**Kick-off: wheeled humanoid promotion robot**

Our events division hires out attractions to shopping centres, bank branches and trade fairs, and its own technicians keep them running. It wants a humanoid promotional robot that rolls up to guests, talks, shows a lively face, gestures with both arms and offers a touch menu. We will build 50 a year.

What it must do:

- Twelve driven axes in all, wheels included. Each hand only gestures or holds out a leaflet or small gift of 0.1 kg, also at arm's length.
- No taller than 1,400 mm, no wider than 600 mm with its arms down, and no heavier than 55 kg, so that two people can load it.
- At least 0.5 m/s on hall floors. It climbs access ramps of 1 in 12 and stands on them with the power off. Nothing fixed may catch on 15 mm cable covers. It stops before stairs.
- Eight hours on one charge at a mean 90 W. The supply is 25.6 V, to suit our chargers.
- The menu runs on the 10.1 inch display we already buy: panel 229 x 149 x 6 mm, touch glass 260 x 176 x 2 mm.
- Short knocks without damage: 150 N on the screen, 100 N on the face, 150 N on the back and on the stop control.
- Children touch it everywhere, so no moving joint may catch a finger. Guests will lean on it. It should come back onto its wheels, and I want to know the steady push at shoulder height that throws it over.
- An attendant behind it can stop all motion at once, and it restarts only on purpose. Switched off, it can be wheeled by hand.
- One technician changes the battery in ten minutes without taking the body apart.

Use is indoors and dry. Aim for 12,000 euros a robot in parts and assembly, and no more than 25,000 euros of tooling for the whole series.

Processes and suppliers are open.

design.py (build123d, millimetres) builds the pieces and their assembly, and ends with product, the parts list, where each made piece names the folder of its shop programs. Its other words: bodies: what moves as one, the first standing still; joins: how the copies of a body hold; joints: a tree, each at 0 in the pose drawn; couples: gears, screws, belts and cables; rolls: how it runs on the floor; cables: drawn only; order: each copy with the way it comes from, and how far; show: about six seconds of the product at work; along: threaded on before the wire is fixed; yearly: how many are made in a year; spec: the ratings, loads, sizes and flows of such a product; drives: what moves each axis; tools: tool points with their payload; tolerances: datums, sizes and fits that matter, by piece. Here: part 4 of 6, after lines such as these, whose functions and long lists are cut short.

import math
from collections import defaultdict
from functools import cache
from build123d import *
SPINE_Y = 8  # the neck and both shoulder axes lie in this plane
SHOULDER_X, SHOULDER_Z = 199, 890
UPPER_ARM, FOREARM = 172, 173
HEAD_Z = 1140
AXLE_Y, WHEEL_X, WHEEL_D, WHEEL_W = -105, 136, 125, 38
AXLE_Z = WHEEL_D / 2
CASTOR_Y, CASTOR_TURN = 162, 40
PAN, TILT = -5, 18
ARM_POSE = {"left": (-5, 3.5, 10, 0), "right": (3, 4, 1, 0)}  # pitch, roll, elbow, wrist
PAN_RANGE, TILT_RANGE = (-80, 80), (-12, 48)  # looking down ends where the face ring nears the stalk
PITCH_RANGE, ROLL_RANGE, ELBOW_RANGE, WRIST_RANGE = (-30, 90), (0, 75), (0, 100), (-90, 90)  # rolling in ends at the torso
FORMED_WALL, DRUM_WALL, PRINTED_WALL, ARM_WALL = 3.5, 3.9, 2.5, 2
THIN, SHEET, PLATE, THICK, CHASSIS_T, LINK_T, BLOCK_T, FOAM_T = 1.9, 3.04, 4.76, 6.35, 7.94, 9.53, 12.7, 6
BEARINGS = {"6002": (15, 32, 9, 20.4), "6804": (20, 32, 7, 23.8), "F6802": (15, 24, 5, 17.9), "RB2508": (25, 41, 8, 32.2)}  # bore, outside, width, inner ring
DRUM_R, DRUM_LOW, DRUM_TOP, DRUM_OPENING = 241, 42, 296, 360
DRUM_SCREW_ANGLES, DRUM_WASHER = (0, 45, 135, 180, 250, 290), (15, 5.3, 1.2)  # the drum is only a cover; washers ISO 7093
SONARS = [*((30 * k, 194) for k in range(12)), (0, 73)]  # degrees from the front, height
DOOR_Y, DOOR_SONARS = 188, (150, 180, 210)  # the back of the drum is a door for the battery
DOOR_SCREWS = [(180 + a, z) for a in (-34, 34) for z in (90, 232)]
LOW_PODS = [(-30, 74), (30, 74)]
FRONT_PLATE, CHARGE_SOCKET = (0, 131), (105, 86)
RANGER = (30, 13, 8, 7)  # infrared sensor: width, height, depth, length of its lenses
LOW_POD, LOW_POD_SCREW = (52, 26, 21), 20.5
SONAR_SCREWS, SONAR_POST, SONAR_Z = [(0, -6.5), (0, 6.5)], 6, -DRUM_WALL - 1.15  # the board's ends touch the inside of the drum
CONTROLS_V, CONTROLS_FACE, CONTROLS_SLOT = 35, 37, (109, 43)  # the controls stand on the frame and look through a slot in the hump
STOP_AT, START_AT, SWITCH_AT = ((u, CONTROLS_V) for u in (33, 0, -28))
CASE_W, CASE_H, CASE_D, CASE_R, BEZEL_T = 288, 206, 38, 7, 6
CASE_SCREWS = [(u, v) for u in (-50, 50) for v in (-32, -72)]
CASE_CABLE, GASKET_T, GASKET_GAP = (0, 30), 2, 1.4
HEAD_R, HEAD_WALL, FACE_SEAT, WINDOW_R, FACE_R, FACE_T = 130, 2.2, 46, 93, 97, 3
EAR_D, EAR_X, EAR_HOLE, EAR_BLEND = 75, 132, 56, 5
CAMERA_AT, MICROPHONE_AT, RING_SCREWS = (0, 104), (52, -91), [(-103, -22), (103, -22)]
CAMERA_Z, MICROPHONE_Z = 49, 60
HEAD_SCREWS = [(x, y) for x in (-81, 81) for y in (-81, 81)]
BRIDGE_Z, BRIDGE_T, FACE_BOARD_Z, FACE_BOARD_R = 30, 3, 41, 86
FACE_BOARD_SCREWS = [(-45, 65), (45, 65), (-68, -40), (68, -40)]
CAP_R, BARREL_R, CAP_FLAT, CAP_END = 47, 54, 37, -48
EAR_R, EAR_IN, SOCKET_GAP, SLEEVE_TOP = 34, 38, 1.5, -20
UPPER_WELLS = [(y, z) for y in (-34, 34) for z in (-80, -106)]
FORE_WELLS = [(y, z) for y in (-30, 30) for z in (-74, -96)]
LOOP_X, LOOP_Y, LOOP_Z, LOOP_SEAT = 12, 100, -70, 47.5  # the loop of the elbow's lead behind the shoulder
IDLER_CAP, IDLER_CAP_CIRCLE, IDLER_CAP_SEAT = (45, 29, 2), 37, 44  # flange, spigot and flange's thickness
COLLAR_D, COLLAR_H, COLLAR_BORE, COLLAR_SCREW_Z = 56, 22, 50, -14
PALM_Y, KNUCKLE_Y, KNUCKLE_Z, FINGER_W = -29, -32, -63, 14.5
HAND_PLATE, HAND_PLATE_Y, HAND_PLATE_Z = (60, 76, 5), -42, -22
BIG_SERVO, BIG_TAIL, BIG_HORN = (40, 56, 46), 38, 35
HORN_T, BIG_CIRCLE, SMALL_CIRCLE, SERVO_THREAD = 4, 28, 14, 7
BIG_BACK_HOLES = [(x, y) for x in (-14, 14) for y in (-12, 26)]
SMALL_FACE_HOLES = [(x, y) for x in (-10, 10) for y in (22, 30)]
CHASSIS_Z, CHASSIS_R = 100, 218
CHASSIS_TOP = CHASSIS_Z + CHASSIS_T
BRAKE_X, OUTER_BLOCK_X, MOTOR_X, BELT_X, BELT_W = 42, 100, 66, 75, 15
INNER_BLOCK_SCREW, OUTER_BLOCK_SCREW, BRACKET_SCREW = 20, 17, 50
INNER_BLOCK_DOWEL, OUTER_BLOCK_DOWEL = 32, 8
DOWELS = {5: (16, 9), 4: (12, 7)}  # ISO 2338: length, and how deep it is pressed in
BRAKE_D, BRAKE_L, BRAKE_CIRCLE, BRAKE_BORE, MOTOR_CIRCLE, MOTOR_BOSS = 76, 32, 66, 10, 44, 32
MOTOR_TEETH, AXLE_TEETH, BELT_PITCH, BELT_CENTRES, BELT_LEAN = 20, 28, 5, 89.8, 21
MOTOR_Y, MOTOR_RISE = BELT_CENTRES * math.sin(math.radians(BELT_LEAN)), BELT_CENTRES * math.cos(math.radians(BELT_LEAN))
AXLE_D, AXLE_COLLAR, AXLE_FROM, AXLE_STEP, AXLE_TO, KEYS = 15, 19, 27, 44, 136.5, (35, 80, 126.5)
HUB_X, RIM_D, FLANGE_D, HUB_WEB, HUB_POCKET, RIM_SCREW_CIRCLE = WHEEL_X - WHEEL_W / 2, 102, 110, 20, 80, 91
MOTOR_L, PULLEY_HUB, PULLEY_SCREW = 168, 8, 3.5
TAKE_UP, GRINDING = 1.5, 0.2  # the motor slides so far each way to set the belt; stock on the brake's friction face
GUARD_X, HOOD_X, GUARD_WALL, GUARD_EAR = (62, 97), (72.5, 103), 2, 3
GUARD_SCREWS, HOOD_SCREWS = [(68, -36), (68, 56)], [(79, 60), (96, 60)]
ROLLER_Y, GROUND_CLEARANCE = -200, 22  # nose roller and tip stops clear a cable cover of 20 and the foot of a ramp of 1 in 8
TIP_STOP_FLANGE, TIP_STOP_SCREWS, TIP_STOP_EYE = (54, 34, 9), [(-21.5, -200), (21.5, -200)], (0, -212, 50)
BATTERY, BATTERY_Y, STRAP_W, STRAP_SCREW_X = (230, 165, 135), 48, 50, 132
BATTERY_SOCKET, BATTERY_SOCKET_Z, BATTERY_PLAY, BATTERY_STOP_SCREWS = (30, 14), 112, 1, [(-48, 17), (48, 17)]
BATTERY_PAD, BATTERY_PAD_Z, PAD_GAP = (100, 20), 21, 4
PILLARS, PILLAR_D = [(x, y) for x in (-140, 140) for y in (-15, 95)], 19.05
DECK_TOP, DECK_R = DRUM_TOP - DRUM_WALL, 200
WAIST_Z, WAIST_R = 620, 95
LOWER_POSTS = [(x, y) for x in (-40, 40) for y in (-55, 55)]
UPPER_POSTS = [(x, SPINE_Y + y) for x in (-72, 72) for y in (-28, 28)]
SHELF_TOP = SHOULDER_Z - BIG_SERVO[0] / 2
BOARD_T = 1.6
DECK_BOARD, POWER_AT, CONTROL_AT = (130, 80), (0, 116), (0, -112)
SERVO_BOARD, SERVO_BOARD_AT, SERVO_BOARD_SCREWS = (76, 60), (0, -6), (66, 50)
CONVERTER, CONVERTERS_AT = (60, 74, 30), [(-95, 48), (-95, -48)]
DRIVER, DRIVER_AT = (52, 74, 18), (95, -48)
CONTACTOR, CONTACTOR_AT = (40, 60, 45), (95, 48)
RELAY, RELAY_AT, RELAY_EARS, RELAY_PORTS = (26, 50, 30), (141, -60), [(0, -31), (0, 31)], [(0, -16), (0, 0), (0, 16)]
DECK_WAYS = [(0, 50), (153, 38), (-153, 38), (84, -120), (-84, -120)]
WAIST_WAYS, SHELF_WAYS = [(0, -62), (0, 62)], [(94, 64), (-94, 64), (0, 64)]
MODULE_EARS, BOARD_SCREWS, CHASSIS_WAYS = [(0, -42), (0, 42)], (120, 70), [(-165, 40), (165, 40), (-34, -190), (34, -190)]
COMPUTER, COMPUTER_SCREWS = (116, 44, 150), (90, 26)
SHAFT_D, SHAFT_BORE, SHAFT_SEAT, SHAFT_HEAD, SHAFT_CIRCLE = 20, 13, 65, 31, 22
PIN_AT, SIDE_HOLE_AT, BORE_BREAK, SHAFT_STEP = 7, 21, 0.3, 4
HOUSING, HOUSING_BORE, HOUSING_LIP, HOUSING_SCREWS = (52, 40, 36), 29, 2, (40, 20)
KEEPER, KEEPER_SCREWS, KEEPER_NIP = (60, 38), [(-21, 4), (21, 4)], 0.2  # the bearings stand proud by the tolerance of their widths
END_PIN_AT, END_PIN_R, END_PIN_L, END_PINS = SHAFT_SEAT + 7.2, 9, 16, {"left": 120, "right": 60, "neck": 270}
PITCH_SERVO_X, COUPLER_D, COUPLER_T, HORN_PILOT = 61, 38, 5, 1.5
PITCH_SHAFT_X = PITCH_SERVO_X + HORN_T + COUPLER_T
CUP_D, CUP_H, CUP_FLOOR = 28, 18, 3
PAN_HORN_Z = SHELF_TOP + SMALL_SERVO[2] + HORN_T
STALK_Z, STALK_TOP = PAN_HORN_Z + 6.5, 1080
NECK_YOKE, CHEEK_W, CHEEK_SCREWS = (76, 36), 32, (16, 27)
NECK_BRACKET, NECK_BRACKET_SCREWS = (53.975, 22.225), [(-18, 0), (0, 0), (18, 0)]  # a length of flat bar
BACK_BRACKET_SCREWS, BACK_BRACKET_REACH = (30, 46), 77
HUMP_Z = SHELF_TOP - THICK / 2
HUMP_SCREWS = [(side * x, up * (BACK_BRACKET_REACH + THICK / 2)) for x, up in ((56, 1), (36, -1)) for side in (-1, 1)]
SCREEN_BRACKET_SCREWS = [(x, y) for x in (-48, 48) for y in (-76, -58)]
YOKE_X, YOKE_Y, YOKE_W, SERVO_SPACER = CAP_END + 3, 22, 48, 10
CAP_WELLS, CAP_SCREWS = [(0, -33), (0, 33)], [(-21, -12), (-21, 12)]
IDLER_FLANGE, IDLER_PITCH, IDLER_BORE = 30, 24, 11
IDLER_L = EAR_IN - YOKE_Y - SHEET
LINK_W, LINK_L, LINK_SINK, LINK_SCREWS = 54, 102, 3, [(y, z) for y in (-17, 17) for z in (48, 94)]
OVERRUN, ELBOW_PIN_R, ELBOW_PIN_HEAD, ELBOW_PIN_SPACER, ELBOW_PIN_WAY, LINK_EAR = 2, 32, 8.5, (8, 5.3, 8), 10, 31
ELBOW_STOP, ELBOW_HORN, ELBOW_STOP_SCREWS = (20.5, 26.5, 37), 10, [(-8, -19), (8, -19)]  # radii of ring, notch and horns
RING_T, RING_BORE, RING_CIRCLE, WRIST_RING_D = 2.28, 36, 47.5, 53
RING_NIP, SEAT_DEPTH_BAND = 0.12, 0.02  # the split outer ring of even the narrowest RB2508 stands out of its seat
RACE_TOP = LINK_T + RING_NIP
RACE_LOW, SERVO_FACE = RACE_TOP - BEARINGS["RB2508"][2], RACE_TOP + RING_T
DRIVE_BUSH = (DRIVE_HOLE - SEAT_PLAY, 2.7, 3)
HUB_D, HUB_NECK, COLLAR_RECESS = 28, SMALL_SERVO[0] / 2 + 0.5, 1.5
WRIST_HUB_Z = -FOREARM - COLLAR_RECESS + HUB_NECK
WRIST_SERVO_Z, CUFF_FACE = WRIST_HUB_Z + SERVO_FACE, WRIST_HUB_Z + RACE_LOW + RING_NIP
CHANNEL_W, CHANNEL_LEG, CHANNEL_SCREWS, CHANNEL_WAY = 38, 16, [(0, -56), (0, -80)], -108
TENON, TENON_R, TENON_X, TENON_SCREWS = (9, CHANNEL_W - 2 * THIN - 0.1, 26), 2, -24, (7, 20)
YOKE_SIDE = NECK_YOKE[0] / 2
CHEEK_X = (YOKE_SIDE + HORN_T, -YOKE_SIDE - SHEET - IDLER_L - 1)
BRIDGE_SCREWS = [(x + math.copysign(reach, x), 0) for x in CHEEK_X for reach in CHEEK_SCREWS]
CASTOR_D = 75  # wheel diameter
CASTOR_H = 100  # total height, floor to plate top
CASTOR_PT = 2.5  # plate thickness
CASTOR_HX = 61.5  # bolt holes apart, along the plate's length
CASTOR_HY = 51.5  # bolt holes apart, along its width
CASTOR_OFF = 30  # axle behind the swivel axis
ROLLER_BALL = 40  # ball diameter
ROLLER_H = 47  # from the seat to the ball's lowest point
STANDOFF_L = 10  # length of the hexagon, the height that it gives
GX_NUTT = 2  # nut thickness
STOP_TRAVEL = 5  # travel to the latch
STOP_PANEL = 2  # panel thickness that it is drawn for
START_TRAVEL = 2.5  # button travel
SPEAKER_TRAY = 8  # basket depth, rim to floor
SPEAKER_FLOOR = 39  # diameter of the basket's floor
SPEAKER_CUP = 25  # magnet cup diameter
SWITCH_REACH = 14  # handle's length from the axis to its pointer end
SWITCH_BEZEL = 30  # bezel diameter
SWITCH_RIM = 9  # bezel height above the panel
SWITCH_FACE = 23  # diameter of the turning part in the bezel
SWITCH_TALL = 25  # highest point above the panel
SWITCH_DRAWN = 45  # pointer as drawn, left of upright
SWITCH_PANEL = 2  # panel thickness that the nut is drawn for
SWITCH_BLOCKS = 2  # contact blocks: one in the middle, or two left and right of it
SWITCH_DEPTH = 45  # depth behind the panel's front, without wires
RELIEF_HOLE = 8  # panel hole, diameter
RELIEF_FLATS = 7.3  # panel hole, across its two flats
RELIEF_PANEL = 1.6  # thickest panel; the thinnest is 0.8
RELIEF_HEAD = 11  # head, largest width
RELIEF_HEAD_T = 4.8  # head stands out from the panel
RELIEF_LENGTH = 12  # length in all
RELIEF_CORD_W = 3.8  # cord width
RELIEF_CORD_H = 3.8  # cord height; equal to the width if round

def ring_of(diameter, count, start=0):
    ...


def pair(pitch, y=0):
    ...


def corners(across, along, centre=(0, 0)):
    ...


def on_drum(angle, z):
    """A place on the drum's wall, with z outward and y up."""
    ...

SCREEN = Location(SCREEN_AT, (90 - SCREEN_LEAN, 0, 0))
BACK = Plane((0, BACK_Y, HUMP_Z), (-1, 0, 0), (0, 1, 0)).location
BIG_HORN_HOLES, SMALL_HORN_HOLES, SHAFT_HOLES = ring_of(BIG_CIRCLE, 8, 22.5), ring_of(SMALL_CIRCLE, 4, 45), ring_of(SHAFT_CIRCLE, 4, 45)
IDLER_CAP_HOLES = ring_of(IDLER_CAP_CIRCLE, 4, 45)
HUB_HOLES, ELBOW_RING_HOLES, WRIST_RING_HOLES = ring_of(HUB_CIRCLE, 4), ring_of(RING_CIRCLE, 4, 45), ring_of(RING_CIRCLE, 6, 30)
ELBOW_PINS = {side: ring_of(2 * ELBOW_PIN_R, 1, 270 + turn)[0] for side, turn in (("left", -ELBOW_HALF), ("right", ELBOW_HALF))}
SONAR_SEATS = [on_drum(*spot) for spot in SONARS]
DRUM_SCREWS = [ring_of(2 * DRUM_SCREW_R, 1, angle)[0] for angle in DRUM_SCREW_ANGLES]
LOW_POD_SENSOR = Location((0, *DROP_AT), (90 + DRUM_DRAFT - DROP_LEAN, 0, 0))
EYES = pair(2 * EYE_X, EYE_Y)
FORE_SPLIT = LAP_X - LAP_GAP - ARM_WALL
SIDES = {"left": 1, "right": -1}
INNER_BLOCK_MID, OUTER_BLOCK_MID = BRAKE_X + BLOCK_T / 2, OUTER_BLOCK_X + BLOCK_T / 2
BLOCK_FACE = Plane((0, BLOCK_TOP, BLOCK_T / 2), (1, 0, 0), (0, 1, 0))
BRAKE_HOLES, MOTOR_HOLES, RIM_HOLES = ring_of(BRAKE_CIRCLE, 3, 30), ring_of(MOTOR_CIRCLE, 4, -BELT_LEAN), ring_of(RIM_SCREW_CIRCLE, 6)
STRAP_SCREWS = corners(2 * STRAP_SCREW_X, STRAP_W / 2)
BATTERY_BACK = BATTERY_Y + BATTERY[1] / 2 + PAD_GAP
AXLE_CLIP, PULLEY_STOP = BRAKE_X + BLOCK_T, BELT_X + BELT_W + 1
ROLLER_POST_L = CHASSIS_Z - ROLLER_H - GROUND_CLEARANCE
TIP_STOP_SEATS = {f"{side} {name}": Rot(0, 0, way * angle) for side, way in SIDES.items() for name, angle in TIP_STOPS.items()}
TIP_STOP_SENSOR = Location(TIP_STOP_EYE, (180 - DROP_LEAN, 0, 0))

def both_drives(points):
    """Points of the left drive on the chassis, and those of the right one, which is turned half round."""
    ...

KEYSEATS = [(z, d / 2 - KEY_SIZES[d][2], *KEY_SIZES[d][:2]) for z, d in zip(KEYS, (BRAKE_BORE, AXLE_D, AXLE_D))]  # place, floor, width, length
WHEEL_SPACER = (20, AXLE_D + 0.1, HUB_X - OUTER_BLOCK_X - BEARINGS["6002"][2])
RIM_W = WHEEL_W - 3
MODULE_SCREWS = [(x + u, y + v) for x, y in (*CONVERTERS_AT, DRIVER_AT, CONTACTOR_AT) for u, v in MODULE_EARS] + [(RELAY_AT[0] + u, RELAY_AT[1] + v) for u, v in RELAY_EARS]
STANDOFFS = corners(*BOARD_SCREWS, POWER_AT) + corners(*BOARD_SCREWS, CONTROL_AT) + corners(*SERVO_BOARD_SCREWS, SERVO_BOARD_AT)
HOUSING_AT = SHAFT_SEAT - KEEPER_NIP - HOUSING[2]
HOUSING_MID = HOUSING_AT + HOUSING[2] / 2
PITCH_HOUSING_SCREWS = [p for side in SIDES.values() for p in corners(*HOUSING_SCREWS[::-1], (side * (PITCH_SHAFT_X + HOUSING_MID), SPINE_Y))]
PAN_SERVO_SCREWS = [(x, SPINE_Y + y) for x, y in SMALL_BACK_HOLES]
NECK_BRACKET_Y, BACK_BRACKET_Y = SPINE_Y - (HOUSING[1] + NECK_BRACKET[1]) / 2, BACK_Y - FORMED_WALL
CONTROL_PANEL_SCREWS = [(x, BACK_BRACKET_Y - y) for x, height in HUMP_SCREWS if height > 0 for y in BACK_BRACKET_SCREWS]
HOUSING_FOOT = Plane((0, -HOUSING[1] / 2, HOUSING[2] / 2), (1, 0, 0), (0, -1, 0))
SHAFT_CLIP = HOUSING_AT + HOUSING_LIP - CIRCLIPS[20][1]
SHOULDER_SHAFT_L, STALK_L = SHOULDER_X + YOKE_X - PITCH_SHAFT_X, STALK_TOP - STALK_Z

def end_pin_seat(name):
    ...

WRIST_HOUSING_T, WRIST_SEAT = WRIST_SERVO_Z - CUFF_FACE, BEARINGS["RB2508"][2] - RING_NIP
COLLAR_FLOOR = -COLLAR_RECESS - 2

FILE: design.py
def make_speaker_terminals():
    wide = (SPEAKER_FLOOR - SPEAKER_CUP) / 2 - 0.6
    with BuildPart() as terminals:
        with Locations((0, -(SPEAKER_FLOOR + SPEAKER_CUP) / 4, -SPEAKER_TRAY - 0.5)):
            Box(SPEAKER_CUP * 0.38, wide, 0.6, align=(Align.CENTER, Align.CENTER, Align.MAX))
        with Locations((-SPEAKER_CUP * 0.1, -(SPEAKER_FLOOR + SPEAKER_CUP) / 4, -SPEAKER_TRAY - 1.1), (SPEAKER_CUP * 0.1, -(SPEAKER_FLOOR + SPEAKER_CUP) / 4, -SPEAKER_TRAY - 1.1)):
            Cylinder(min(wide, SPEAKER_CUP * 0.2) * 0.4, 0.2, align=(Align.CENTER, Align.CENTER, Align.MAX))  # solder
    return terminals.part


def make_switch_head():
    with BuildPart() as head:
        with Locations((0, 0, SWITCH_RIM / 2)):
            Cylinder(SWITCH_BEZEL / 2, SWITCH_RIM)
        chamfer(head.edges().group_by(Axis.Z)[-1], 1.5)
        with Locations((0, 0, -8)):
            Cylinder(11, 16)  # M22 barrel through the panel
        with Locations((0, 11.5, -0.4 * SWITCH_PANEL)):
            Box(3, 2.4, 0.8 * SWITCH_PANEL)  # lug that sits in the hole's notch
        with Locations((0, 0, SWITCH_RIM / 2 + 1)):
            Cylinder(SWITCH_FACE / 2 + 0.15, SWITCH_RIM - 2, mode=Mode.SUBTRACT)  # pocket for the turning part
        with Locations((0, 0, -9)):
            Cylinder(8, 14, mode=Mode.SUBTRACT)
    return head.part


def make_switch_nut():
    with BuildPart() as nut:
        with Locations((0, 0, -SWITCH_PANEL - 2.5)):
            Cylinder(14.3, 5)
            Cylinder(11, 5, mode=Mode.SUBTRACT)
            with PolarLocations(14.6, 12):
                Cylinder(1.2, 5, mode=Mode.SUBTRACT)  # grips for the ring spanner
    return nut.part


def make_switch_handle():
    with BuildPart() as handle:
        with Locations((0, 0, SWITCH_RIM / 2 + 1.25)):
            Cylinder(SWITCH_FACE / 2, SWITCH_RIM - 1.5)
        with BuildSketch(Plane.XY.offset(SWITCH_RIM + 0.3)):
            with Locations((0, (SWITCH_REACH - 13) / 2)):
                RectangleRounded(8, SWITCH_REACH + 13, 3.5)
        extrude(amount=SWITCH_TALL - SWITCH_RIM - 0.3, taper=3)
        fillet(handle.edges().group_by(Axis.Z)[-1], 0.8)
        with Locations((0, SWITCH_REACH / 2 + 1, SWITCH_TALL)):
            Box(1.6, SWITCH_REACH - 5, 1, mode=Mode.SUBTRACT)  # white pointer line
    return handle.part


def make_switch_contacts():
    deep = SWITCH_DEPTH - 20
    with BuildPart() as contacts:
        with Locations((0, 0, -16)):
            Box(30, 34, 8)  # carrier, clamped on the barrel
        with Locations((0, 0, -14)):
            Cylinder(11.05, 4, mode=Mode.SUBTRACT)
        with Locations((0, 0, -20 - deep / 2)):
            with GridLocations(20, 1, SWITCH_BLOCKS, 1):  # three places, 10 apart; of two blocks the middle stays free
                Box(9.8, 40, deep)
        with Locations((0, 0, -SWITCH_DEPTH)):
            with GridLocations(20, 30, SWITCH_BLOCKS, 2):
                Cylinder(3.3, 8, mode=Mode.SUBTRACT)
        with Locations((0, 0, -SWITCH_DEPTH + 3)):
            with GridLocations(20, 30, SWITCH_BLOCKS, 2):
                Cylinder(2.9, 2)  # terminal screws
                with Locations((0, 0, -1)):
                    Box(5, 0.8, 1.2, mode=Mode.SUBTRACT)
        with Locations((0, 0, -SWITCH_DEPTH + 8)):
            with GridLocations(20, 40, SWITCH_BLOCKS, 2):
                Box(5, 8, 4, mode=Mode.SUBTRACT)  # wire entries
    return contacts.part


def make_relief_bushing():
    tail, corner = RELIEF_LENGTH - RELIEF_HEAD_T, min(RELIEF_CORD_W, RELIEF_CORD_H) / 2 - 0.01
    with BuildPart() as bushing:
        Cylinder(RELIEF_HOLE / 2 - 0.1, RELIEF_PANEL + 0.1, align=(Align.CENTER, Align.CENTER, Align.MAX))
        with Locations((0, 0, -tail)):
            Cone(RELIEF_HOLE / 2 - 0.9, RELIEF_HOLE / 2 + 0.5, tail - RELIEF_PANEL - 0.1, align=(Align.CENTER, Align.CENTER, Align.MIN))  # snaps behind the panel
        Box(2 * RELIEF_HOLE, RELIEF_FLATS - 0.2, 2 * RELIEF_LENGTH, mode=Mode.INTERSECT)
        with BuildSketch():
            Circle(RELIEF_HEAD / 2)
            Rectangle(RELIEF_HEAD, RELIEF_FLATS + 2.4, mode=Mode.INTERSECT)
        extrude(amount=RELIEF_HEAD_T)
        fillet(bushing.faces().sort_by(Axis.Z)[-1].edges(), 0.8)
        with BuildSketch(Plane.XY.offset(-tail)):
            RectangleRounded(RELIEF_CORD_W, RELIEF_CORD_H, corner)
        extrude(amount=RELIEF_LENGTH, mode=Mode.SUBTRACT)
        for y, z in ((0.5, -tail), (-0.5, -0.35 * tail), (0.5, 0.4 * RELIEF_HEAD_T)):
            with BuildSketch(Plane.XY.offset(z)):
                with Locations((0, y)):
                    RectangleRounded(RELIEF_CORD_W, RELIEF_CORD_H, corner)
            extrude(amount=0.4 * tail, mode=Mode.SUBTRACT)  # what stays between are the ridges that bend and grip the cord
        with Locations((0, 0, -tail)):
            Box(2 * RELIEF_HOLE, 0.3, tail, align=(Align.CENTER, Align.CENTER, Align.MIN), mode=Mode.SUBTRACT)  # split between the halves
        with Locations((0, 0, 0)):
            Box(RELIEF_HEAD, 0.3, RELIEF_HEAD_T, align=(Align.MAX, Align.CENTER, Align.MIN), mode=Mode.SUBTRACT)  # the other side of the head is the hinge
    return bushing.part


# ---------------------------------------------------------------- Where each copy lies, in the order of assembly
# The machine screws through the ABS of drum, body and hump go in dry and lock by a nylon patch, since liquid thread lock cracks ABS.
# Every other machine screw and set screw is set with medium-strength thread lock; the joins don't list this
# Service: the battery is unplugged and slides out by its door once its stop is off. Fuses, boards and computer lie behind hump and rear half, which carry no lead.
# For wheels and belts both halves come off and the drum is lifted up the column. A raised arm draws out after its spring pin and circlip.
PLACES, BODIES, JOINS, JOINTS, DRIVES, COUPLES, GROUPS, TOOLS = defaultdict(list), defaultdict(list, base=[]), [], [], [], [], [], []
FLIP = Rot(0, 180, 0)


def heading(frame, vector):
    return (Location((0, 0, 0), frame.orientation) * Pos(*vector)).position


def out(frame, *moves):
    """The way by which a copy leaves its place, as straight moves in a frame."""
    return [heading(frame, move) for move in moves]


def up(travel, frame=Location()):
    return out(frame, (0, 0, travel))


def spots(frame, points, z=0, down=False):
    """Places at points of a frame; down turns each of them over."""
    return [frame * Pos(x, y, z) * (FLIP if down else Location()) for x, y in points]


def copy(piece, body, place):
    PLACES[piece].append(place)
    BODIES[body].append(f"{piece}-{len(PLACES[piece])}")
    return BODIES[body][-1]


def hinge(name, on, moves, frame, limits=None, pose=0, **more):
    """A joint about a frame's z axis."""
    JOINTS.append({"name": name, "type": "hinge", "on": on, "moves": moves, "at": list(frame.position), "axis": list(heading(frame, (0, 0, 1))), **more})
    if limits:
        JOINTS[-1]["range"] = [limit - pose for limit in limits]


class Bench:
    """The steps by which a group is built aside."""

    def __init__(self, name):
        self.name, self.steps = name, []

    def step(self, names, way):
        how = {} if not way else {"path": [list(move) for move in way]} if len(way) > 1 else {"from": list(way[0].normalized()), "travel": way[0].length}
        self.steps.append({"put": names, **how})
        return names

    def put(self, piece, body, place, way=None, **joins):
        name = copy(piece, body, place)
        JOINS.extend([name, other, how] for how, other in joins.items())
        return self.step([name], way)[0]

    def many(self, piece, body, places, travel):
        return self.step([copy(piece, body, place) for place in places], up(travel, places[0]))

    def screws(self, kind, size, body, places):
        return self.many(f"{kind} screw {size}", body, places, float(size.split("x")[1]) + 1)

    def bearing(self, size, outer_body, inner_body, place, travel):
        return self.step([copy(f"Bearing {size} outer", outer_body, place), copy(f"Bearing {size} inner", inner_body, place)], up(travel, place))

    def unit(self, name, parts, body, place, way):
        return self.step([copy(f"{name} {part}", body, place) for part in parts], way)

    def bush(self, body, place, holder, piece="Cable bush"):
        self.put(piece, body, place, up(8, place), press=holder)

    def grommets(self, panel, places, holder):
        JOINS.extend([name, holder, "snap"] for name in self.many(f"Grommet {panel}", "base", places, 15))

    def clinch(self, size, body, places, holder):
        JOINS.extend([name, holder, "press"] for name in self.many(f"Clinch nut M{size}", body, places, 3))

    def dowels(self, size, face, at, holder):
        JOINS.extend([name, holder, "press"] for name in self.many(f"Dowel {size}", "base", spots(face, at, -DOWELS[size][1]), 12))

    def servo(self, size, joint, case, output, speed, way=None):
        """case and output: (body, place)."""
        names = self.step([copy(f"{size} servo", *case), copy(f"{size} horn", *output)], way)
        DRIVES.append({"joint": joint, "by": names, **SERVO_TORQUE[size], "speed": speed})

    def take(self, group, way):
        GROUPS.append({"group": group.name, "steps": group.steps})
        self.step([f"@{group.name}"], way)


SERVO_TORQUE = {"Big": {"rated": 3.4, "peak": 10.6}, "Small": {"rated": 1.3, "peak": 4.1}}  # as the servos are sold
WORLD = Location()
KEY_SEATS = [Pos(floor, 0, z) * Rot(0, 90, 0) for z, floor, _, _ in KEYSEATS]


def build_axle(side, frame):
    bench, wheel = Bench(f"{side} axle"), f"{side} wheel"
    axle = bench.put("Axle", wheel, frame)
    keys = [frame * seat for seat in KEY_SEATS]
    bench.put("Key", wheel, keys[1], out(frame, (10, 0, 0)))
    seat = frame * Pos(0, 0, BELT_X - 1 - PULLEY_HUB)
    pulley = bench.put("Axle pulley", wheel, seat, up(-70, frame))
    bench.screws("Set", "M4x6", wheel, [seat * Pos(0, AXLE_D / 2 + 6, PULLEY_SCREW) * Rot(-90, 0, 0)])
    belt = bench.put("Belt", "base", frame * Pos(0, 0, BELT_X) * Rot(0, 0, 90 - BELT_LEAN), up(70, frame))
    bench.put("Circlip 15", wheel, frame * Pos(0, 0, AXLE_CLIP), up(-40, frame), snap=axle)
    for piece, place, dowel in (("Brake block", frame * Pos(0, 0, BRAKE_X), INNER_BLOCK_DOWEL), ("Wheel block", frame * Pos(0, 0, OUTER_BLOCK_X + BLOCK_T) * FLIP, OUTER_BLOCK_DOWEL)):
        bench.bearing("6002", "base", wheel, place * Pos(0, 0, BLOCK_T - BEARINGS["6002"][2]), -45)
        bench.dowels(5, place * BLOCK_FACE.location, pair(2 * dowel), bench.put(piece, "base", place, up(-45, place)))
    bench.put("Brake key", wheel, keys[0], out(frame, (10, 0, 0)))
    brake = frame * Pos(0, 0, BRAKE_X + GRINDING) * FLIP
    bench.step([copy("Brake", "base", brake), copy("Brake rotor", wheel, brake * Rot(0, 0, 180))], up(30, brake))
    bench.screws("Socket", "M4x40", "base", spots(brake, BRAKE_HOLES, BRAKE_L))
    return bench, pulley, belt


DRIVE_FRAMES = {side: Pos(0, AXLE_Y, AXLE_Z) * Rot(0, 0, 90 - 90 * way) * Plane.YZ.location for side, way in SIDES.items()}
MOTOR_FRAMES = {side: frame * Pos(MOTOR_Y, MOTOR_RISE, MOTOR_X) for side, frame in DRIVE_FRAMES.items()}


def build_chassis(robot):
    robot.grommets(CHASSIS_T, spots(WORLD, CHASSIS_WAYS, CHASSIS_TOP), robot.put("Chassis", "base", Pos(0, 0, CHASSIS_Z)))
    for side, frame in DRIVE_FRAMES.items():
        axle, axle_pulley, belt = build_axle(side, frame)
        robot.take(axle, up(-80))
        top, motor, rotor = Pos(0, AXLE_Y, CHASSIS_TOP) * Rot(0, 0, 90 - 90 * SIDES[side]), MOTOR_FRAMES[side], f"{side} motor"
        robot.screws("Socket", "M6x16", "base", spots(top, [(INNER_BLOCK_MID, -INNER_BLOCK_SCREW), (OUTER_BLOCK_MID, -OUTER_BLOCK_SCREW), (OUTER_BLOCK_MID, OUTER_BLOCK_SCREW)]))
        robot.put("Motor bracket", "base", top * Pos(MOTOR_X + SHEET, MOTOR_Y, 0) * Rot(0, 0, 180), up(70))
        robot.screws("Socket", "M6x20", "base", spots(top, [(INNER_BLOCK_MID, INNER_BLOCK_SCREW)], SHEET))
        robot.screws("Socket", "M6x10", "base", spots(top, [(INNER_BLOCK_MID, BRACKET_SCREW)], SHEET))
        COUPLES.append({"follows": rotor, "drive": f"{side} wheel", "between": [axle_pulley], "belt": belt})
        hinge(f"{side} wheel", "base", f"{side} wheel", Pos(SIDES[side] * OUTER_BLOCK_X, AXLE_Y, AXLE_Z) * Plane.YZ.location)
        hinge(rotor, "base", rotor, Pos(motor.position) * Plane.YZ.location)
    for couple, (side, motor) in zip(COUPLES, MOTOR_FRAMES.items()):
        rotor = f"{side} motor"
        unit = robot.step([copy("Gear motor", "base", motor), copy("Gear motor shaft", rotor, motor)], out(motor, (0, 0, -35), (0, 80, 0)))
        robot.screws("Button", "M5x10", "base", spots(motor, MOTOR_HOLES, SHEET))
        seat = motor * Pos(0, 0, BELT_X + BELT_W + 1 + PULLEY_HUB - MOTOR_X) * FLIP
        couple["between"].insert(0, robot.put("Motor pulley", rotor, seat, up(30, motor)))
        robot.screws("Set", "M4x6", rotor, [seat * Pos(0, 11, PULLEY_SCREW) * Rot(-90, 0, 0)])
        DRIVES.append({"joint": f"{side} wheel", "by": unit, "rated": 4, "peak": 5.5, "speed": 120 * 6 * MOTOR_TEETH // AXLE_TEETH, "brake": True})
    for frame in DRIVE_FRAMES.values():
        robot.put("Belt hood", "base", frame, out(frame, (MOTOR_Y, MOTOR_RISE, 0)))
        robot.put("Belt guard", "base", frame, up(-70))
    robot.screws("Button", "M4x10", "base", spots(WORLD, both_drives(HOOD_SCREWS), CHASSIS_TOP + GUARD_EAR))
    robot.screws("Button", "M4x10", "base", spots(WORLD, both_drives(GUARD_SCREWS), CHASSIS_Z - GUARD_EAR, down=True))
    for side, frame in DRIVE_FRAMES.items():
        bench, wheel, rim = Bench(f"{side} rim"), f"{side} wheel", frame * Pos(0, 0, HUB_X)
        hub = bench.put("Wheel hub", wheel, rim)
        bench.put("Tyre", wheel, rim, up(45, rim), glue=hub)
        bench.put("Wheel face", wheel, rim * Pos(0, 0, RIM_W), up(10, rim))
        bench.screws("Button", "M4x10", wheel, spots(rim, RIM_HOLES, RIM_W + SHEET))
        robot.put("Wheel spacer", wheel, rim * Pos(0, 0, -WHEEL_SPACER[2]), up(35, rim))
        robot.put("Key", wheel, frame * KEY_SEATS[2], out(frame, (10, 0, 0)))
        robot.take(bench, up(110, rim))
        robot.put("Axle washer", wheel, rim * Pos(0, 0, HUB_WEB), up(25, rim))
        robot.screws("Socket", "M6x10", wheel, [rim * Pos(0, 0, HUB_WEB + 2)])
    plate = Pos(0, CASTOR_Y, CHASSIS_Z)
    fork = plate * Rot(0, 0, CASTOR_TURN - 90)
    roller = fork * Pos(-CASTOR_OFF, 0, CASTOR_D / 2 - CASTOR_H) * Rot(90, 0, 0)
    robot.step([copy("Castor plate", "base", plate), copy("Castor fork", "castor fork", fork), copy("Castor wheel", "castor wheel", fork)], up(-30))
    for x, y in corners(CASTOR_HX, CASTOR_HY):
        robot.put("Button screw M8x10", "base", plate * Pos(x, y, -CASTOR_PT) * FLIP, out(WORLD, (0, 0, -10.5), (2 * x, 0, 0)))
    hinge("castor swivel", "base", "castor fork", fork)
    hinge("castor wheel", "castor fork", "castor wheel", roller)
    nose = Pos(0, ROLLER_Y, CHASSIS_Z - ROLLER_POST_L)
    robot.put("Roller post", "base", nose, up(-20))
    robot.screws("Button", "M8x20", "base", [Pos(0, ROLLER_Y, CHASSIS_TOP)])
    robot.step([copy("Nose roller housing", "base", nose), copy("Nose roller ball", "nose roller", nose)], up(-30))
    hinge("nose roller", "base", "nose roller", nose * Pos(0, 0, ROLLER_BALL / 2 - ROLLER_H) * Plane.YZ.location)
    for name, seat in TIP_STOP_SEATS.items():
        bench, eye = Bench(f"{name} tip stop"), seat * TIP_STOP_SENSOR
        foot = bench.put("Tip stop", "base", seat)
        bench.put("Drop sensor", "base", eye, up(20, eye), glue=foot)
        robot.take(bench, up(-20))
        robot.screws("Socket", "M5x16", "base", spots(seat, TIP_STOP_SCREWS, CHASSIS_Z - TIP_STOP_FLANGE[2], down=True))
    for place in spots(WORLD, PILLARS, CHASSIS_TOP):
        robot.put("Pillar", "base", place, up(20))
    robot.screws("Button", "M8x20", "base", spots(WORLD, PILLARS, CHASSIS_Z, down=True))
    tray = Pos(0, BATTERY_Y, CHASSIS_TOP)
    robot.put("Battery tray", "base", tray, up(200))
    robot.put("Battery strap", "base", tray * Pos(0, 0, THIN), up(200))
    robot.screws("Socket", "M6x12", "base", spots(tray, STRAP_SCREWS, THIN + SHEET))
    robot.put("Battery", "base", tray * Pos(0, 0, THIN), out(WORLD, (0, 260, 0)))
    bench, stop = Bench("battery stop"), Pos(0, BATTERY_BACK, CHASSIS_TOP)
    angle, cushion = bench.put("Battery stop", "base", stop), stop * Pos(0, (FOAM_T - PAD_GAP) / 2, BATTERY_PAD_Z) * Plane.XZ.location
    bench.put("Battery pad", "base", cushion, up(10, cushion), glue=angle)
    robot.take(bench, out(WORLD, (0, 40, 0)))
    robot.screws("Socket", "M6x10", "base", spots(stop, BATTERY_STOP_SCREWS, SHEET))


def build_deck(robot):
    bench, top = Bench("deck"), Pos(0, 0, DECK_TOP)
    bench.grommets(THICK, spots(top, DECK_WAYS), bench.put("Deck", "base", top * Pos(0, 0, -THICK)))
    bench.many("Standoff", "base", spots(top, STANDOFFS), 10)
    bench.put("Power board", "base", top * Pos(*POWER_AT, STANDOFF_L), up(20))
    bench.put("Control board", "base", top * Pos(*CONTROL_AT, STANDOFF_L), up(20))
    bench.put("Servo board", "base", top * Pos(*SERVO_BOARD_AT, STANDOFF_L), up(20))
    bench.screws("Button", "M3x6", "base", spots(top, STANDOFFS, STANDOFF_L + BOARD_T))
    for piece, at in zip(("Servo converter", "Logic converter", "Wheel driver", "Contactor", "Motor relay"), (*CONVERTERS_AT, DRIVER_AT, CONTACTOR_AT, RELAY_AT)):
        bench.put(piece, "base", top * Pos(*at), up(20))
    bench.screws("Button", "M4x10", "base", spots(top, MODULE_SCREWS, 3))
    bench.many("Lower post", "base", spots(top, LOWER_POSTS), 20)
    bench.screws("Socket", "M6x16", "base", spots(top, LOWER_POSTS, -THICK, down=True))
    robot.take(bench, up(40))
    robot.screws("Button", "M8x20", "base", spots(top, PILLARS))


def fit_sonars(bench, wall, in_door):
    for (angle, _), place in zip(SONARS, SONAR_SEATS):
        if (angle in DOOR_SONARS) == in_door:
            bench.put("Sonar bezel", "base", place, up(15, place), glue=wall)
            bench.put("Sonar", "base", place * Pos(0, 0, SONAR_Z), up(-20, place))
            bench.step([copy("Tapping screw 2.9x6.5", "base", spot) for spot in spots(place, SONAR_SCREWS, SONAR_Z - BOARD_T, down=True)], out(place, (0, 0, -50), (0, -200, 0)))


def build_drum(robot):
    bench = Bench("drum")
    drum = bench.put("Drum", "base", WORLD)
    bench.put("Edge trim", "base", WORLD, up(-20), glue=drum)
    fit_sonars(bench, drum, False)
    for place in (on_drum(angle, z) * Rot(0, 0, 180 * (angle < 180)) for angle, z in DOOR_SCREWS):
        bench.put("Door block", "base", place, up(-15, place), glue=drum)
    place = on_drum(*FRONT_PLATE)
    plate = bench.put("Front plate", "base", place, up(15, place), glue=drum)
    bench.put("Infrared sensor", "base", place * Pos(0, 0, RANGER[3] - DRUM_WALL - 0.55), up(-15, place), glue=plate)
    for number, place in enumerate((on_drum(*spot) for spot in LOW_PODS), 1):
        group = Bench(f"low pod {number}")
        pod = group.put("Low pod", "base", place)
        group.put("Drop sensor", "base", place * LOW_POD_SENSOR, up(20, place * LOW_POD_SENSOR), glue=pod)
        group.put("Infrared sensor", "base", place * Pos(0, 0, LOW_POD[2]), up(-25, place), glue=pod)
        bench.take(group, up(30, place))
        bench.screws("Tapping", "2.9x13", "base", spots(place, pair(2 * LOW_POD_SCREW), SONAR_Z, down=True))
    place = on_drum(*CHARGE_SOCKET)
    shell, insert, _ = bench.unit("Charge socket", ("shell", "insert", "pins"), "base", place * Pos(0, 0, -DRUM_WALL - 0.2), up(-20, place))
    JOINS.append([insert, shell, "crimp"])  # the socket is sold with its insert fixed in the shell
    bench.put("Charge socket nut", "base", place * Pos(0, 0, -GX_NUTT), up(15, place))
    robot.take(bench, up(620))
    robot.many("Drum washer", "base", spots(WORLD, DRUM_SCREWS, DRUM_TOP), 10)
    robot.screws("Button", "M5x12", "base", spots(WORLD, DRUM_SCREWS, DRUM_TOP + DRUM_WASHER[2]))
    bench = Bench("battery door")
    door = bench.put("Battery door", "base", WORLD)
    bench.put("Door trim", "base", WORLD, up(-20), glue=door)
    fit_sonars(bench, door, True)
    robot.take(bench, out(WORLD, (0, 100, 0)))
    for spot in DOOR_SCREWS:
        robot.screws("Tapping", "4.2x13", "base", [on_drum(*spot)])


def fill_housing(bench, frame, moving):
    """Two bearings in their housing; the frame lies at the inner end of the shaft, which slides in by hand (h6)."""
    width = BEARINGS["6804"][2]
    housing = bench.put("Bearing housing", "base", frame * Pos(0, 0, HOUSING_AT))
    bench.bearing("6804", "base", moving, frame * Pos(0, 0, HOUSING_AT + HOUSING_LIP), 40)
    bench.put("Bearing spacer", "base", frame * Pos(0, 0, HOUSING_AT + HOUSING_LIP + width), up(35, frame))
    bench.bearing("6804", "base", moving, frame * Pos(0, 0, SHAFT_SEAT - width), 15)
    bench.put("Bearing keeper", "base", frame * Pos(0, 0, SHAFT_SEAT), up(10, frame))
    bench.screws("Socket", "M5x10", "base", spots(frame, KEEPER_SCREWS, SHAFT_SEAT + SHEET))
    return housing


def shaft_frame(way):
    return Plane((way * PITCH_SHAFT_X, SPINE_Y, SHOULDER_Z), (0, way, 0), (way, 0, 0)).location


def build_controls():
    bench = Bench("controls")
    bench.put("Control panel", "base", Pos(0, 0, SHELF_TOP + SHEET))
    start, stop, switch = spots(BACK, [START_AT, STOP_AT, SWITCH_AT], CONTROLS_FACE)
    for unit, handle, place in (("Start button", "cap", start), ("Stop button", "head", stop), ("Main switch", "knob", switch)):
        bench.step([copy(f"{unit} body", "base", place), copy(f"{unit} {handle}", unit.lower(), place * Rot(0, 0, -SWITCH_DRAWN))], up(40, place))
        bench.put(f"{unit} nut", "base", place * Pos(0, 0, STOP_PANEL - SHEET), up(-45, place))
    for unit, place in (("Stop button", stop), ("Main switch", switch)):
        bench.put(f"{unit} contacts", "base", place, up(-35, place))
    for name, place, travel in (("stop button", stop, STOP_TRAVEL), ("start button", start, START_TRAVEL)):
        JOINTS.append({"name": name, "type": "slide", "on": "base", "moves": name, "at": list(place.position), "axis": [0, -1, 0], "range": [0, travel]})
    hinge("main switch", "base", "main switch", switch, (0, 2 * SWITCH_DRAWN))  # on, as drawn; off; push
    return bench

def build_column(robot):
    bench, waist, shelf = Bench("waist"), Pos(0, 0, WAIST_Z), Pos(0, 0, SHELF_TOP)
    plate = bench.put("Waist plate", "base", waist)
    for place in spots(waist, WAIST_WAYS, (PLATE - FOAM_T) / 2):
        bench.put("Cable comb", "base", place, up(15), press=plate)
    bench.many("Upper post", "base", spots(waist, UPPER_POSTS, PLATE), 20)
    bench.screws("Socket", "M6x16", "base", spots(waist, UPPER_POSTS, down=True))
    bench.put("Computer", "base", waist * Pos(0, 0, PLATE), out(WORLD, (0, 120, 0)))
    bench.screws("Button", "M4x10", "base", spots(waist, corners(*COMPUTER_SCREWS), down=True))
    robot.take(bench, up(30))
    robot.screws("Socket", "M6x16", "base", spots(waist, LOWER_POSTS, PLATE))
    bench = Bench("shoulders")
    bench.grommets(THICK, spots(shelf, SHELF_WAYS), bench.put("Shoulder plate", "base", shelf * Pos(0, 0, -THICK)))
    for side, way in SIDES.items():
        housing, frame = Bench(f"{side} housing"), shaft_frame(way)
        housing.dowels(4, frame * Pos(0, 0, HOUSING_AT) * HOUSING_FOOT.location, pair(HOUSING_SCREWS[0]), fill_housing(housing, frame, f"{side} shoulder"))
        bench.take(housing, up(20))
    bench.screws("Socket", "M5x14", "base", spots(shelf, PITCH_HOUSING_SCREWS, -THICK, down=True))
    bench.put("Neck bracket", "base", shelf * Pos(0, NECK_BRACKET_Y, 0), up(20))
    bench.screws("Socket", "M6x20", "base", spots(shelf * Pos(0, NECK_BRACKET_Y, 0), NECK_BRACKET_SCREWS, -THICK, down=True))
    bracket = Bench("screen bracket")
    bracket.clinch(5, "base", spots(SCREEN, CASE_SCREWS, -CASE_D - FORMED_WALL - SHEET, down=True), bracket.put("Screen bracket", "base", shelf))
    bench.take(bracket, out(WORLD, (0, -60, 0)))
    bench.screws("Button", "M5x10", "base", spots(shelf, SCREEN_BRACKET_SCREWS, SHEET))
    for number, (x, height) in enumerate(HUMP_SCREWS, 1):
        heel = Pos(x, BACK_BRACKET_Y, HUMP_Z) * (FLIP if height < 0 else WORLD) * Pos(0, 0, THICK / 2) * Rot(0, 0, -90)
        bracket = Bench(f"back bracket {number}")
        bracket.clinch(4, "base", spots(heel * ACROSS, [(0, BACK_BRACKET_REACH)], SHEET), bracket.put("Back bracket", "base", heel))
        bench.take(bracket, out(WORLD, (0, 50, 0)))
        if height < 0:
            bench.screws("Button", "M5x10", "base", spots(heel, [(reach, 0) for reach in BACK_BRACKET_SCREWS], SHEET))
    bench.take(build_controls(), up(100))
    bench.screws("Button", "M5x12", "base", spots(shelf, CONTROL_PANEL_SCREWS, 2 * SHEET))
    robot.take(bench, up(100))
    robot.screws("Socket", "M6x16", "base", spots(shelf, UPPER_POSTS))


def arm_frames(side):
    """Shoulder, upper arm, forearm and hand as they stand, with x to the robot's left."""
    way, (pitch, roll, elbow, wrist) = SIDES[side], ARM_POSE[side]
    shoulder = Pos(way * SHOULDER_X, SPINE_Y, SHOULDER_Z) * Rot(-pitch, 0, 0)
    upper = shoulder * Rot(0, -way * roll, 0)
    fore = upper * Pos(0, 0, -UPPER_ARM) * Rot(-elbow, 0, 0)
    return shoulder, upper, fore, fore * Pos(0, 0, -FOREARM) * Rot(0, 0, way * wrist)


ACROSS, INWARD, FRONTWARD = Plane.YZ.location, Plane.YZ.location * FLIP, Plane.XZ.location
SIDE_HOLE = Pos(0, SHAFT_D / 2, SIDE_HOLE_AT) * Rot(-90, 0, 0)
ROLL_SERVO = Plane((0, HORN_T - EAR_IN, 0), (0, 0, 1), (0, -1, 0)).location


def floating_servo(joint, case, output):
    """A small servo with its four drive bushes, which a hub core sets while their screws are tightened."""
    bench, (body, horn_place) = Bench(f"{joint} servo"), output
    bench.servo("Small", joint, case, output, 90)
    bench.many("Drive bush", body, spots(horn_place, SMALL_HORN_HOLES, HORN_T), 5)
    bench.screws("Socket", "M2.5x6", body, spots(horn_place, SMALL_HORN_HOLES, HORN_T + DRIVE_BUSH[2]))
    return bench


def build_arm(robot, side):
    way, pose, bench = SIDES[side], ARM_POSE[side], Bench(f"{side} arm")
    shoulder, upper, fore, hand = (f"{side} {link}" for link in ("shoulder", "upper arm", "forearm", "hand"))
    at_shoulder, at_upper, at_fore, at_hand = arm_frames(side)
    cap, outward = at_shoulder * Rot(0, 90 - 90 * way, 0), Rot(0, 0, 90 - 90 * way)

    shaft = at_shoulder * outward * ACROSS * Pos(0, 0, YOKE_X - SHOULDER_SHAFT_L)
    shaft_name = bench.put("Shoulder shaft", shoulder, shaft)
    bench.put("Shoulder yoke", shoulder, cap, up(10, shaft))
    bench.screws("Button", "M4x10", shoulder, spots(shaft, SHAFT_HOLES, SHOULDER_SHAFT_L + SHEET))
    idler, servo = cap * FRONTWARD * FLIP * Pos(0, 0, YOKE_Y + SHEET), cap * ROLL_SERVO
    idler_name = bench.put("Idler pin", shoulder, idler, up(10, idler))
    bench.screws("Button", "M3x6", shoulder, spots(idler, ring_of(IDLER_PITCH, 2, 90), 3))
    bench.put("Cable liner", shoulder, idler * Pos(0, 0, -SHEET), up(25, idler), press=idler_name)
    bench.many("Servo spacer", shoulder, spots(servo, BIG_BACK_HOLES, -BIG_SERVO[2] - SERVO_SPACER), 10)
    bench.servo("Big", f"{side} shoulder roll", (shoulder, servo), (upper, at_upper * ROLL_SERVO), 60, up(70, shaft))  # both its leads are plugged in first
    bench.screws("Socket", "M3x18", shoulder, spots(servo, BIG_BACK_HOLES, -BIG_SERVO[2] - SERVO_SPACER - SHEET, down=True))
    bench.put(f"{side.title()} shoulder barrel", shoulder, at_shoulder, up(-140, shaft))
    bench.screws("Countersunk", "M3x6", shoulder, spots(cap * ACROSS, CAP_SCREWS, CAP_END, down=True))
    pin = shaft * end_pin_seat(side) * Pos(0, 0, END_PIN_L)
    bench.put("Spring pin 4x16", shoulder, pin, up(10, pin), press=shaft_name)
    bench.put("Shoulder dome", shoulder, at_shoulder * outward, up(30, shaft))
    bench.screws("Tapping", "2.9x13", shoulder, spots(cap * ACROSS, CAP_WELLS, -3, down=True))

    half, link = Bench(f"{side} outer half"), at_upper * outward * Pos(0, 0, -UPPER_ARM) * ACROSS
    elbow = at_fore * outward * ACROSS
    half.put("Upper link", upper, link)
    half.bearing("RB2508", upper, fore, link * Pos(0, 0, RACE_LOW), 15)
    half.put("Hub core", fore, elbow, up(15, link))
    half.put("Elbow ring", upper, link * Pos(0, 0, RACE_TOP), up(10, link))
    half.screws("Socket", "M2.5x8", upper, spots(link, ELBOW_RING_HOLES, SERVO_FACE))
    face = Pos(0, 0, SERVO_FACE) * FLIP
    half.take(floating_servo(f"{side} elbow", (upper, link * face), (fore, elbow * face)), up(15, link))
    half.screws("Socket", "M2.5x14", upper, spots(link, SMALL_FACE_HOLES, LINK_SINK, down=True))
    outer = half.put(f"{side.title()} upper arm outer", upper, at_upper, up(60, link))
    relief = at_upper * Pos(way * LOOP_X, LOOP_SEAT, LOOP_Z) * Rot(-90, 0, 0)
    half.put("Strain relief", upper, relief, up(15, relief), snap=outer)
    half.screws("Tapping", "2.9x16", upper, spots(link, LINK_SCREWS, LINK_SINK, down=True))
    bench.take(half, up(60, link))
    bench.put(f"{side.title()} upper arm inner", upper, at_upper, up(-270, at_upper))
    bench.screws("Tapping", "2.9x13", upper, spots(at_upper * outward * ACROSS, UPPER_WELLS, -3, down=True))
    bench.screws("Button", "M3x10", upper, spots(at_upper * FRONTWARD, BIG_HORN_HOLES, EAR_IN + 6.5))
    carrier, rear = Bench(f"{side} idler cap"), at_upper * Pos(0, IDLER_CAP_SEAT + IDLER_CAP[2], 0) * FRONTWARD
    idler_cap = carrier.put("Idler cap", upper, rear)
    carrier.bush(upper, rear * FLIP, idler_cap, "Short cable bush")
    JOINS.append([idler_cap, carrier.bearing("F6802", upper, shoulder, idler * Pos(0, 0, IDLER_L), -10)[0], "press"])  # its flange keeps it captive
    bench.take(carrier, up(15, idler))
    bench.screws("Tapping", "2.9x8", upper, spots(rear, IDLER_CAP_HOLES, down=True))

    bench.put("Forearm outer", fore, at_fore * outward, up(-110, at_fore))
    bench.put("Joint hub", fore, elbow, up(-30, elbow))
    end_pin = link * Pos(*ELBOW_PINS[side]) * FLIP
    bench.put("End pin spacer", upper, end_pin, up(20, end_pin))
    bench.screws("Socket", "M5x16", upper, [end_pin * Pos(0, 0, ELBOW_PIN_SPACER[2])])
    bench.put("Elbow stop", fore, elbow * Pos(0, 0, -HUB_NECK), up(-20, elbow))

    wrist, core = Bench(f"{side} wrist unit"), Bench(f"{side} wrist bearing")
    cuff, hub = at_fore * outward * Pos(0, 0, CUFF_FACE), at_hand * Pos(0, 0, WRIST_HUB_Z + FOREARM)
    race = cuff * Pos(0, 0, -RING_NIP)
    wrist.put("Wrist housing", fore, cuff)
    core.put("Hub core", hand, hub)
    core.bearing("RB2508", fore, hand, race, -15)
    wrist.take(core, up(-30, hub))
    wrist.take(floating_servo(f"{side} wrist", (fore, cuff * Pos(0, 0, WRIST_HOUSING_T) * FLIP), (hand, hub * face)), up(40, hub))
    wrist.screws("Socket", "M2.5x12", fore, spots(cuff, SMALL_FACE_HOLES, LINK_SINK, down=True))  # tightened once the core has centred the servo
    wrist.put("Wrist ring", fore, race * FLIP, up(-20, hub))
    wrist.screws("Socket", "M2.5x8", fore, spots(race, WRIST_RING_HOLES, -RING_T, down=True))

    channel, web = Bench(f"{side} channel"), at_fore * outward * INWARD * Pos(0, 0, HUB_NECK)
    channel.bush(fore, web * Pos(0, CHANNEL_WAY, THIN), channel.put("Forearm channel", fore, web))
    channel.take(wrist, up(-40, hub))
    for leg in (FRONTWARD, FRONTWARD * FLIP):
        channel.screws("Button", "M4x10", fore, spots(cuff * Pos(TENON_X, 0, WRIST_HOUSING_T) * leg, [(0, z) for z in TENON_SCREWS], CHANNEL_W / 2))
    bench.take(channel, out(web, (0, 16, 0), (0, 0, 80)))
    bench.screws("Socket", "M3x22", fore, spots(web, HUB_HOLES, THIN))
    bench.screws("Button", "M4x8", fore, spots(web, ELBOW_STOP_SCREWS, THIN))
    bench.screws("Tapping", "2.9x13", fore, spots(web, CHANNEL_SCREWS, THIN))
    bench.put("Forearm inner", fore, at_fore * outward, up(60, web))
    bench.screws("Tapping", "2.9x13", fore, spots(elbow, FORE_WELLS, FORE_SPLIT - 3, down=True))

    bench.put("Joint hub", hand, hub, up(-25, hub))
    bench.put("Wrist collar", hand, at_hand, up(-15, hub))
    bench.screws("Socket", "M3x22", hand, spots(at_hand, HUB_HOLES, COLLAR_FLOOR, down=True))
    palm = bench.put(f"{side.title()} hand", hand, at_hand, up(-30, hub))
    for turn in (ACROSS, INWARD):
        bench.screws("Tapping", "2.9x9.5", hand, spots(at_hand * turn, [(0, COLLAR_SCREW_Z)], COLLAR_D / 2))
    back = at_hand * Pos(0, HAND_PLATE_Y, HAND_PLATE_Z) * FRONTWARD
    bench.put("Hand plate", hand, back, up(10, back), glue=palm)
    TOOLS.append({"on": palm, "at": list((at_hand * Pos(0, -20, KNUCKLE_Z)).position), "payload_kg": 0.1})

    robot.take(bench, up(80, shaft))
    robot.put("Circlip 20", shoulder, shaft * Pos(0, 0, SHAFT_CLIP), up(-40, shaft), snap=shaft_name)
    robot.bush(shoulder, shaft * SIDE_HOLE, shaft_name)
    drive, case = Bench(f"{side} pitch drive"), Plane((way * PITCH_SERVO_X, SPINE_Y, SHOULDER_Z), (0, 0, -way), (way, 0, 0)).location
    drive.servo("Big", f"{side} shoulder pitch", ("base", case), (shoulder, shaft * Pos(0, 0, -COUPLER_T - HORN_T)), 60)
    drive.put("Pitch coupler", shoulder, shaft * Pos(0, 0, -COUPLER_T), up(10, shaft))
    drive.screws("Socket", "M3x8", shoulder, spots(shaft, BIG_HORN_HOLES[::2]))
    robot.take(drive, out(WORLD, (-way * 16, 0, 0), (0, 0, 60)))
    pin = shaft * Pos(0, SHAFT_D / 2, PIN_AT) * Rot(-90, 0, 0)
    robot.put("Spring pin 4x20", shoulder, pin, up(25, pin), press=shaft_name)

    hinge(f"{side} shoulder pitch", "base", shoulder, Pos(shaft.position) * INWARD, PITCH_RANGE, pose[0])
    hinge(f"{side} shoulder roll", shoulder, upper, at_shoulder * Rot(90 * way, 0, 0), ROLL_RANGE, pose[1])
    hinge(f"{side} elbow", upper, fore, at_fore * INWARD, ELBOW_RANGE, pose[2])
    hinge(f"{side} wrist", fore, hand, at_hand * Rot(90 - 90 * way, 0, 0), WRIST_RANGE, pose[3])


NECK = Pos(0, SPINE_Y, STALK_Z) * Rot(0, 0, PAN)
TILT_AXIS = NECK * Pos(0, 0, HEAD_Z - STALK_Z)
HEAD = TILT_AXIS * Rot(90 - TILT, 0, 0)
TILT_SERVO = TILT_AXIS * ACROSS * Pos(0, 0, YOKE_SIDE) * Rot(0, 0, 180)


def build_neck(robot):
    shelf, fixed, face = Pos(0, 0, SHELF_TOP), Pos(0, SPINE_Y, STALK_Z), Pos(0, 0, PAN_HORN_Z - HORN_T - STALK_Z)
    robot.servo("Small", "neck pan", ("base", fixed * face), ("neck", NECK * face), 60, up(50))
    robot.screws("Socket", "M2.5x12", "base", spots(shelf, PAN_SERVO_SCREWS, -THICK, down=True))
    robot.put("Pan coupler", "neck", NECK * face * Pos(0, 0, HORN_T), up(20))
    robot.screws("Socket", "M2.5x6", "neck", spots(NECK * face, SMALL_HORN_HOLES, HORN_T + CUP_FLOOR))
    bench = Bench("neck")
    fill_housing(bench, fixed, "neck")
    stalk = bench.put("Neck stalk", "neck", NECK, up(75))
    bench.put("Circlip 20", "neck", NECK * Pos(0, 0, SHAFT_CLIP), up(-40), snap=stalk)
    bench.bush("neck", NECK * SIDE_HOLE, stalk)
    pin = NECK * end_pin_seat("neck") * Pos(0, 0, END_PIN_L)
    bench.put("Spring pin 4x16", "neck", pin, up(10, pin), press=stalk)
    pin = NECK * Pos(0, CUP_D / 2, PIN_AT) * Rot(-90, 0, 0)
    bench.put("Spring pin 4x28", "neck", pin, up(30, pin), press=stalk)
    robot.take(bench, up(60))
    robot.screws("Socket", "M5x30", "base", spots(fixed * FRONTWARD, corners(*HOUSING_SCREWS, (0, HOUSING_MID)), HOUSING[1] / 2 + NECK_BRACKET[1]))
    robot.bush("neck", NECK * Pos(0, 0, STALK_L + SHEET), robot.put("Neck yoke", "neck", NECK * Pos(0, 0, STALK_L), up(10)))
    robot.screws("Button", "M4x10", "neck", spots(NECK, SHAFT_HOLES, STALK_L + SHEET))
    robot.servo("Small", "neck tilt", ("neck", TILT_SERVO), ("head", HEAD * ACROSS * Pos(0, 0, YOKE_SIDE)), 45, out(NECK, (-8, 0, 0), (0, 0, 60)))
    robot.screws("Socket", "M2.5x8", "neck", spots(TILT_SERVO, SMALL_FACE_HOLES, SHEET))
    idler = TILT_AXIS * INWARD * Pos(0, 0, YOKE_SIDE + SHEET)
    robot.put("Idler pin", "neck", idler, up(10, idler))
    robot.screws("Button", "M3x6", "neck", spots(idler, ring_of(IDLER_PITCH, 2, 90), 3))
    for piece, x, turn in (("Idler cheek", CHEEK_X[1], 180), ("Drive cheek", CHEEK_X[0], 0)):
        bench, place = Bench(piece.lower()), HEAD * Pos(x, 0, 0) * Rot(0, 0, turn)
        angle = bench.put(piece, "head", place)
        bench.clinch(4, "head", spots(place, [(reach, 0) for reach in CHEEK_SCREWS], BRIDGE_Z - SHEET, down=True), angle)
        if piece == "Idler cheek":
            JOINS.append([bench.bearing("F6802", "head", "neck", idler * Pos(0, 0, IDLER_L), -10)[0], angle, "press"])  # its flange keeps it captive
        robot.take(bench, out(place, (10, 0, 0)))
    robot.screws("Socket", "M2.5x6", "head", spots(HEAD * ACROSS, SMALL_HORN_HOLES, CHEEK_X[0] + SHEET))
    hinge("neck pan", "base", "neck", NECK, PAN_RANGE, PAN)
    hinge("neck tilt", "neck", "head", TILT_AXIS * INWARD, TILT_RANGE, TILT)


def build_head(robot):
    robot.put("Head front", "head", HEAD, up(120, HEAD))
    robot.screws("Button", "M4x8", "head", spots(HEAD, BRIDGE_SCREWS, BRIDGE_Z + BRIDGE_T))
    face, seat = Bench("face"), HEAD * Pos(0, 0, FACE_SEAT)
    baffle = face.put("Baffle", "head", seat)
    for eye in spots(seat, EYES):
        face.put("Eye light guide", "head", eye, up(-10, HEAD), glue=baffle)
    face.put("Mouth light guide", "head", seat, up(-10, HEAD), glue=baffle)
    face.put("Face board", "head", HEAD * Pos(0, 0, FACE_BOARD_Z), up(-10, HEAD))
    face.screws("Tapping", "2.2x6.5", "head", spots(HEAD, FACE_BOARD_SCREWS, FACE_BOARD_Z, down=True))
    robot.take(face, up(20, HEAD))
    robot.put("Window gasket", "head", seat * Pos(0, 0, FACE_T + (GASKET_GAP - GASKET_T) / 2), up(10, HEAD))
    robot.put("Face window", "head", seat * Pos(0, 0, FACE_T + GASKET_GAP), up(10, HEAD))
    rim = Bench("face ring")
    ring = rim.put("Face ring", "head", HEAD)
    rim.put("Camera", "head", HEAD * Pos(*CAMERA_AT, CAMERA_Z), up(-25, HEAD), glue=ring)  # from behind, so that its plug needn't pass the bore
    rim.put("Microphone", "head", HEAD * Pos(*MICROPHONE_AT, MICROPHONE_Z), up(-20, HEAD), glue=ring)
    robot.take(rim, up(20, HEAD))
    robot.screws("Tapping", "2.9x25", "head", spots(HEAD, RING_SCREWS, 64))
    for side, way in SIDES.items():
        ear, place = Bench(f"{side} ear"), HEAD * Rot(0, 90 * way, 0) * Pos(0, 0, EAR_X)
        cap = ear.put("Ear cap", "head", place, glue="Head front-1")
        JOINS.append([ear.unit("Speaker", ("gasket", "basket", "cone", "terminals"), "head", place, up(-15, place))[0], cap, "glue"])
        robot.take(ear, up(-50, HEAD))
    robot.put("Head rear", "head", HEAD, up(-18, HEAD) + out(NECK, (0, 130, 0)))
    robot.screws("Tapping", "2.9x13", "head", spots(HEAD, HEAD_SCREWS, -3, down=True))
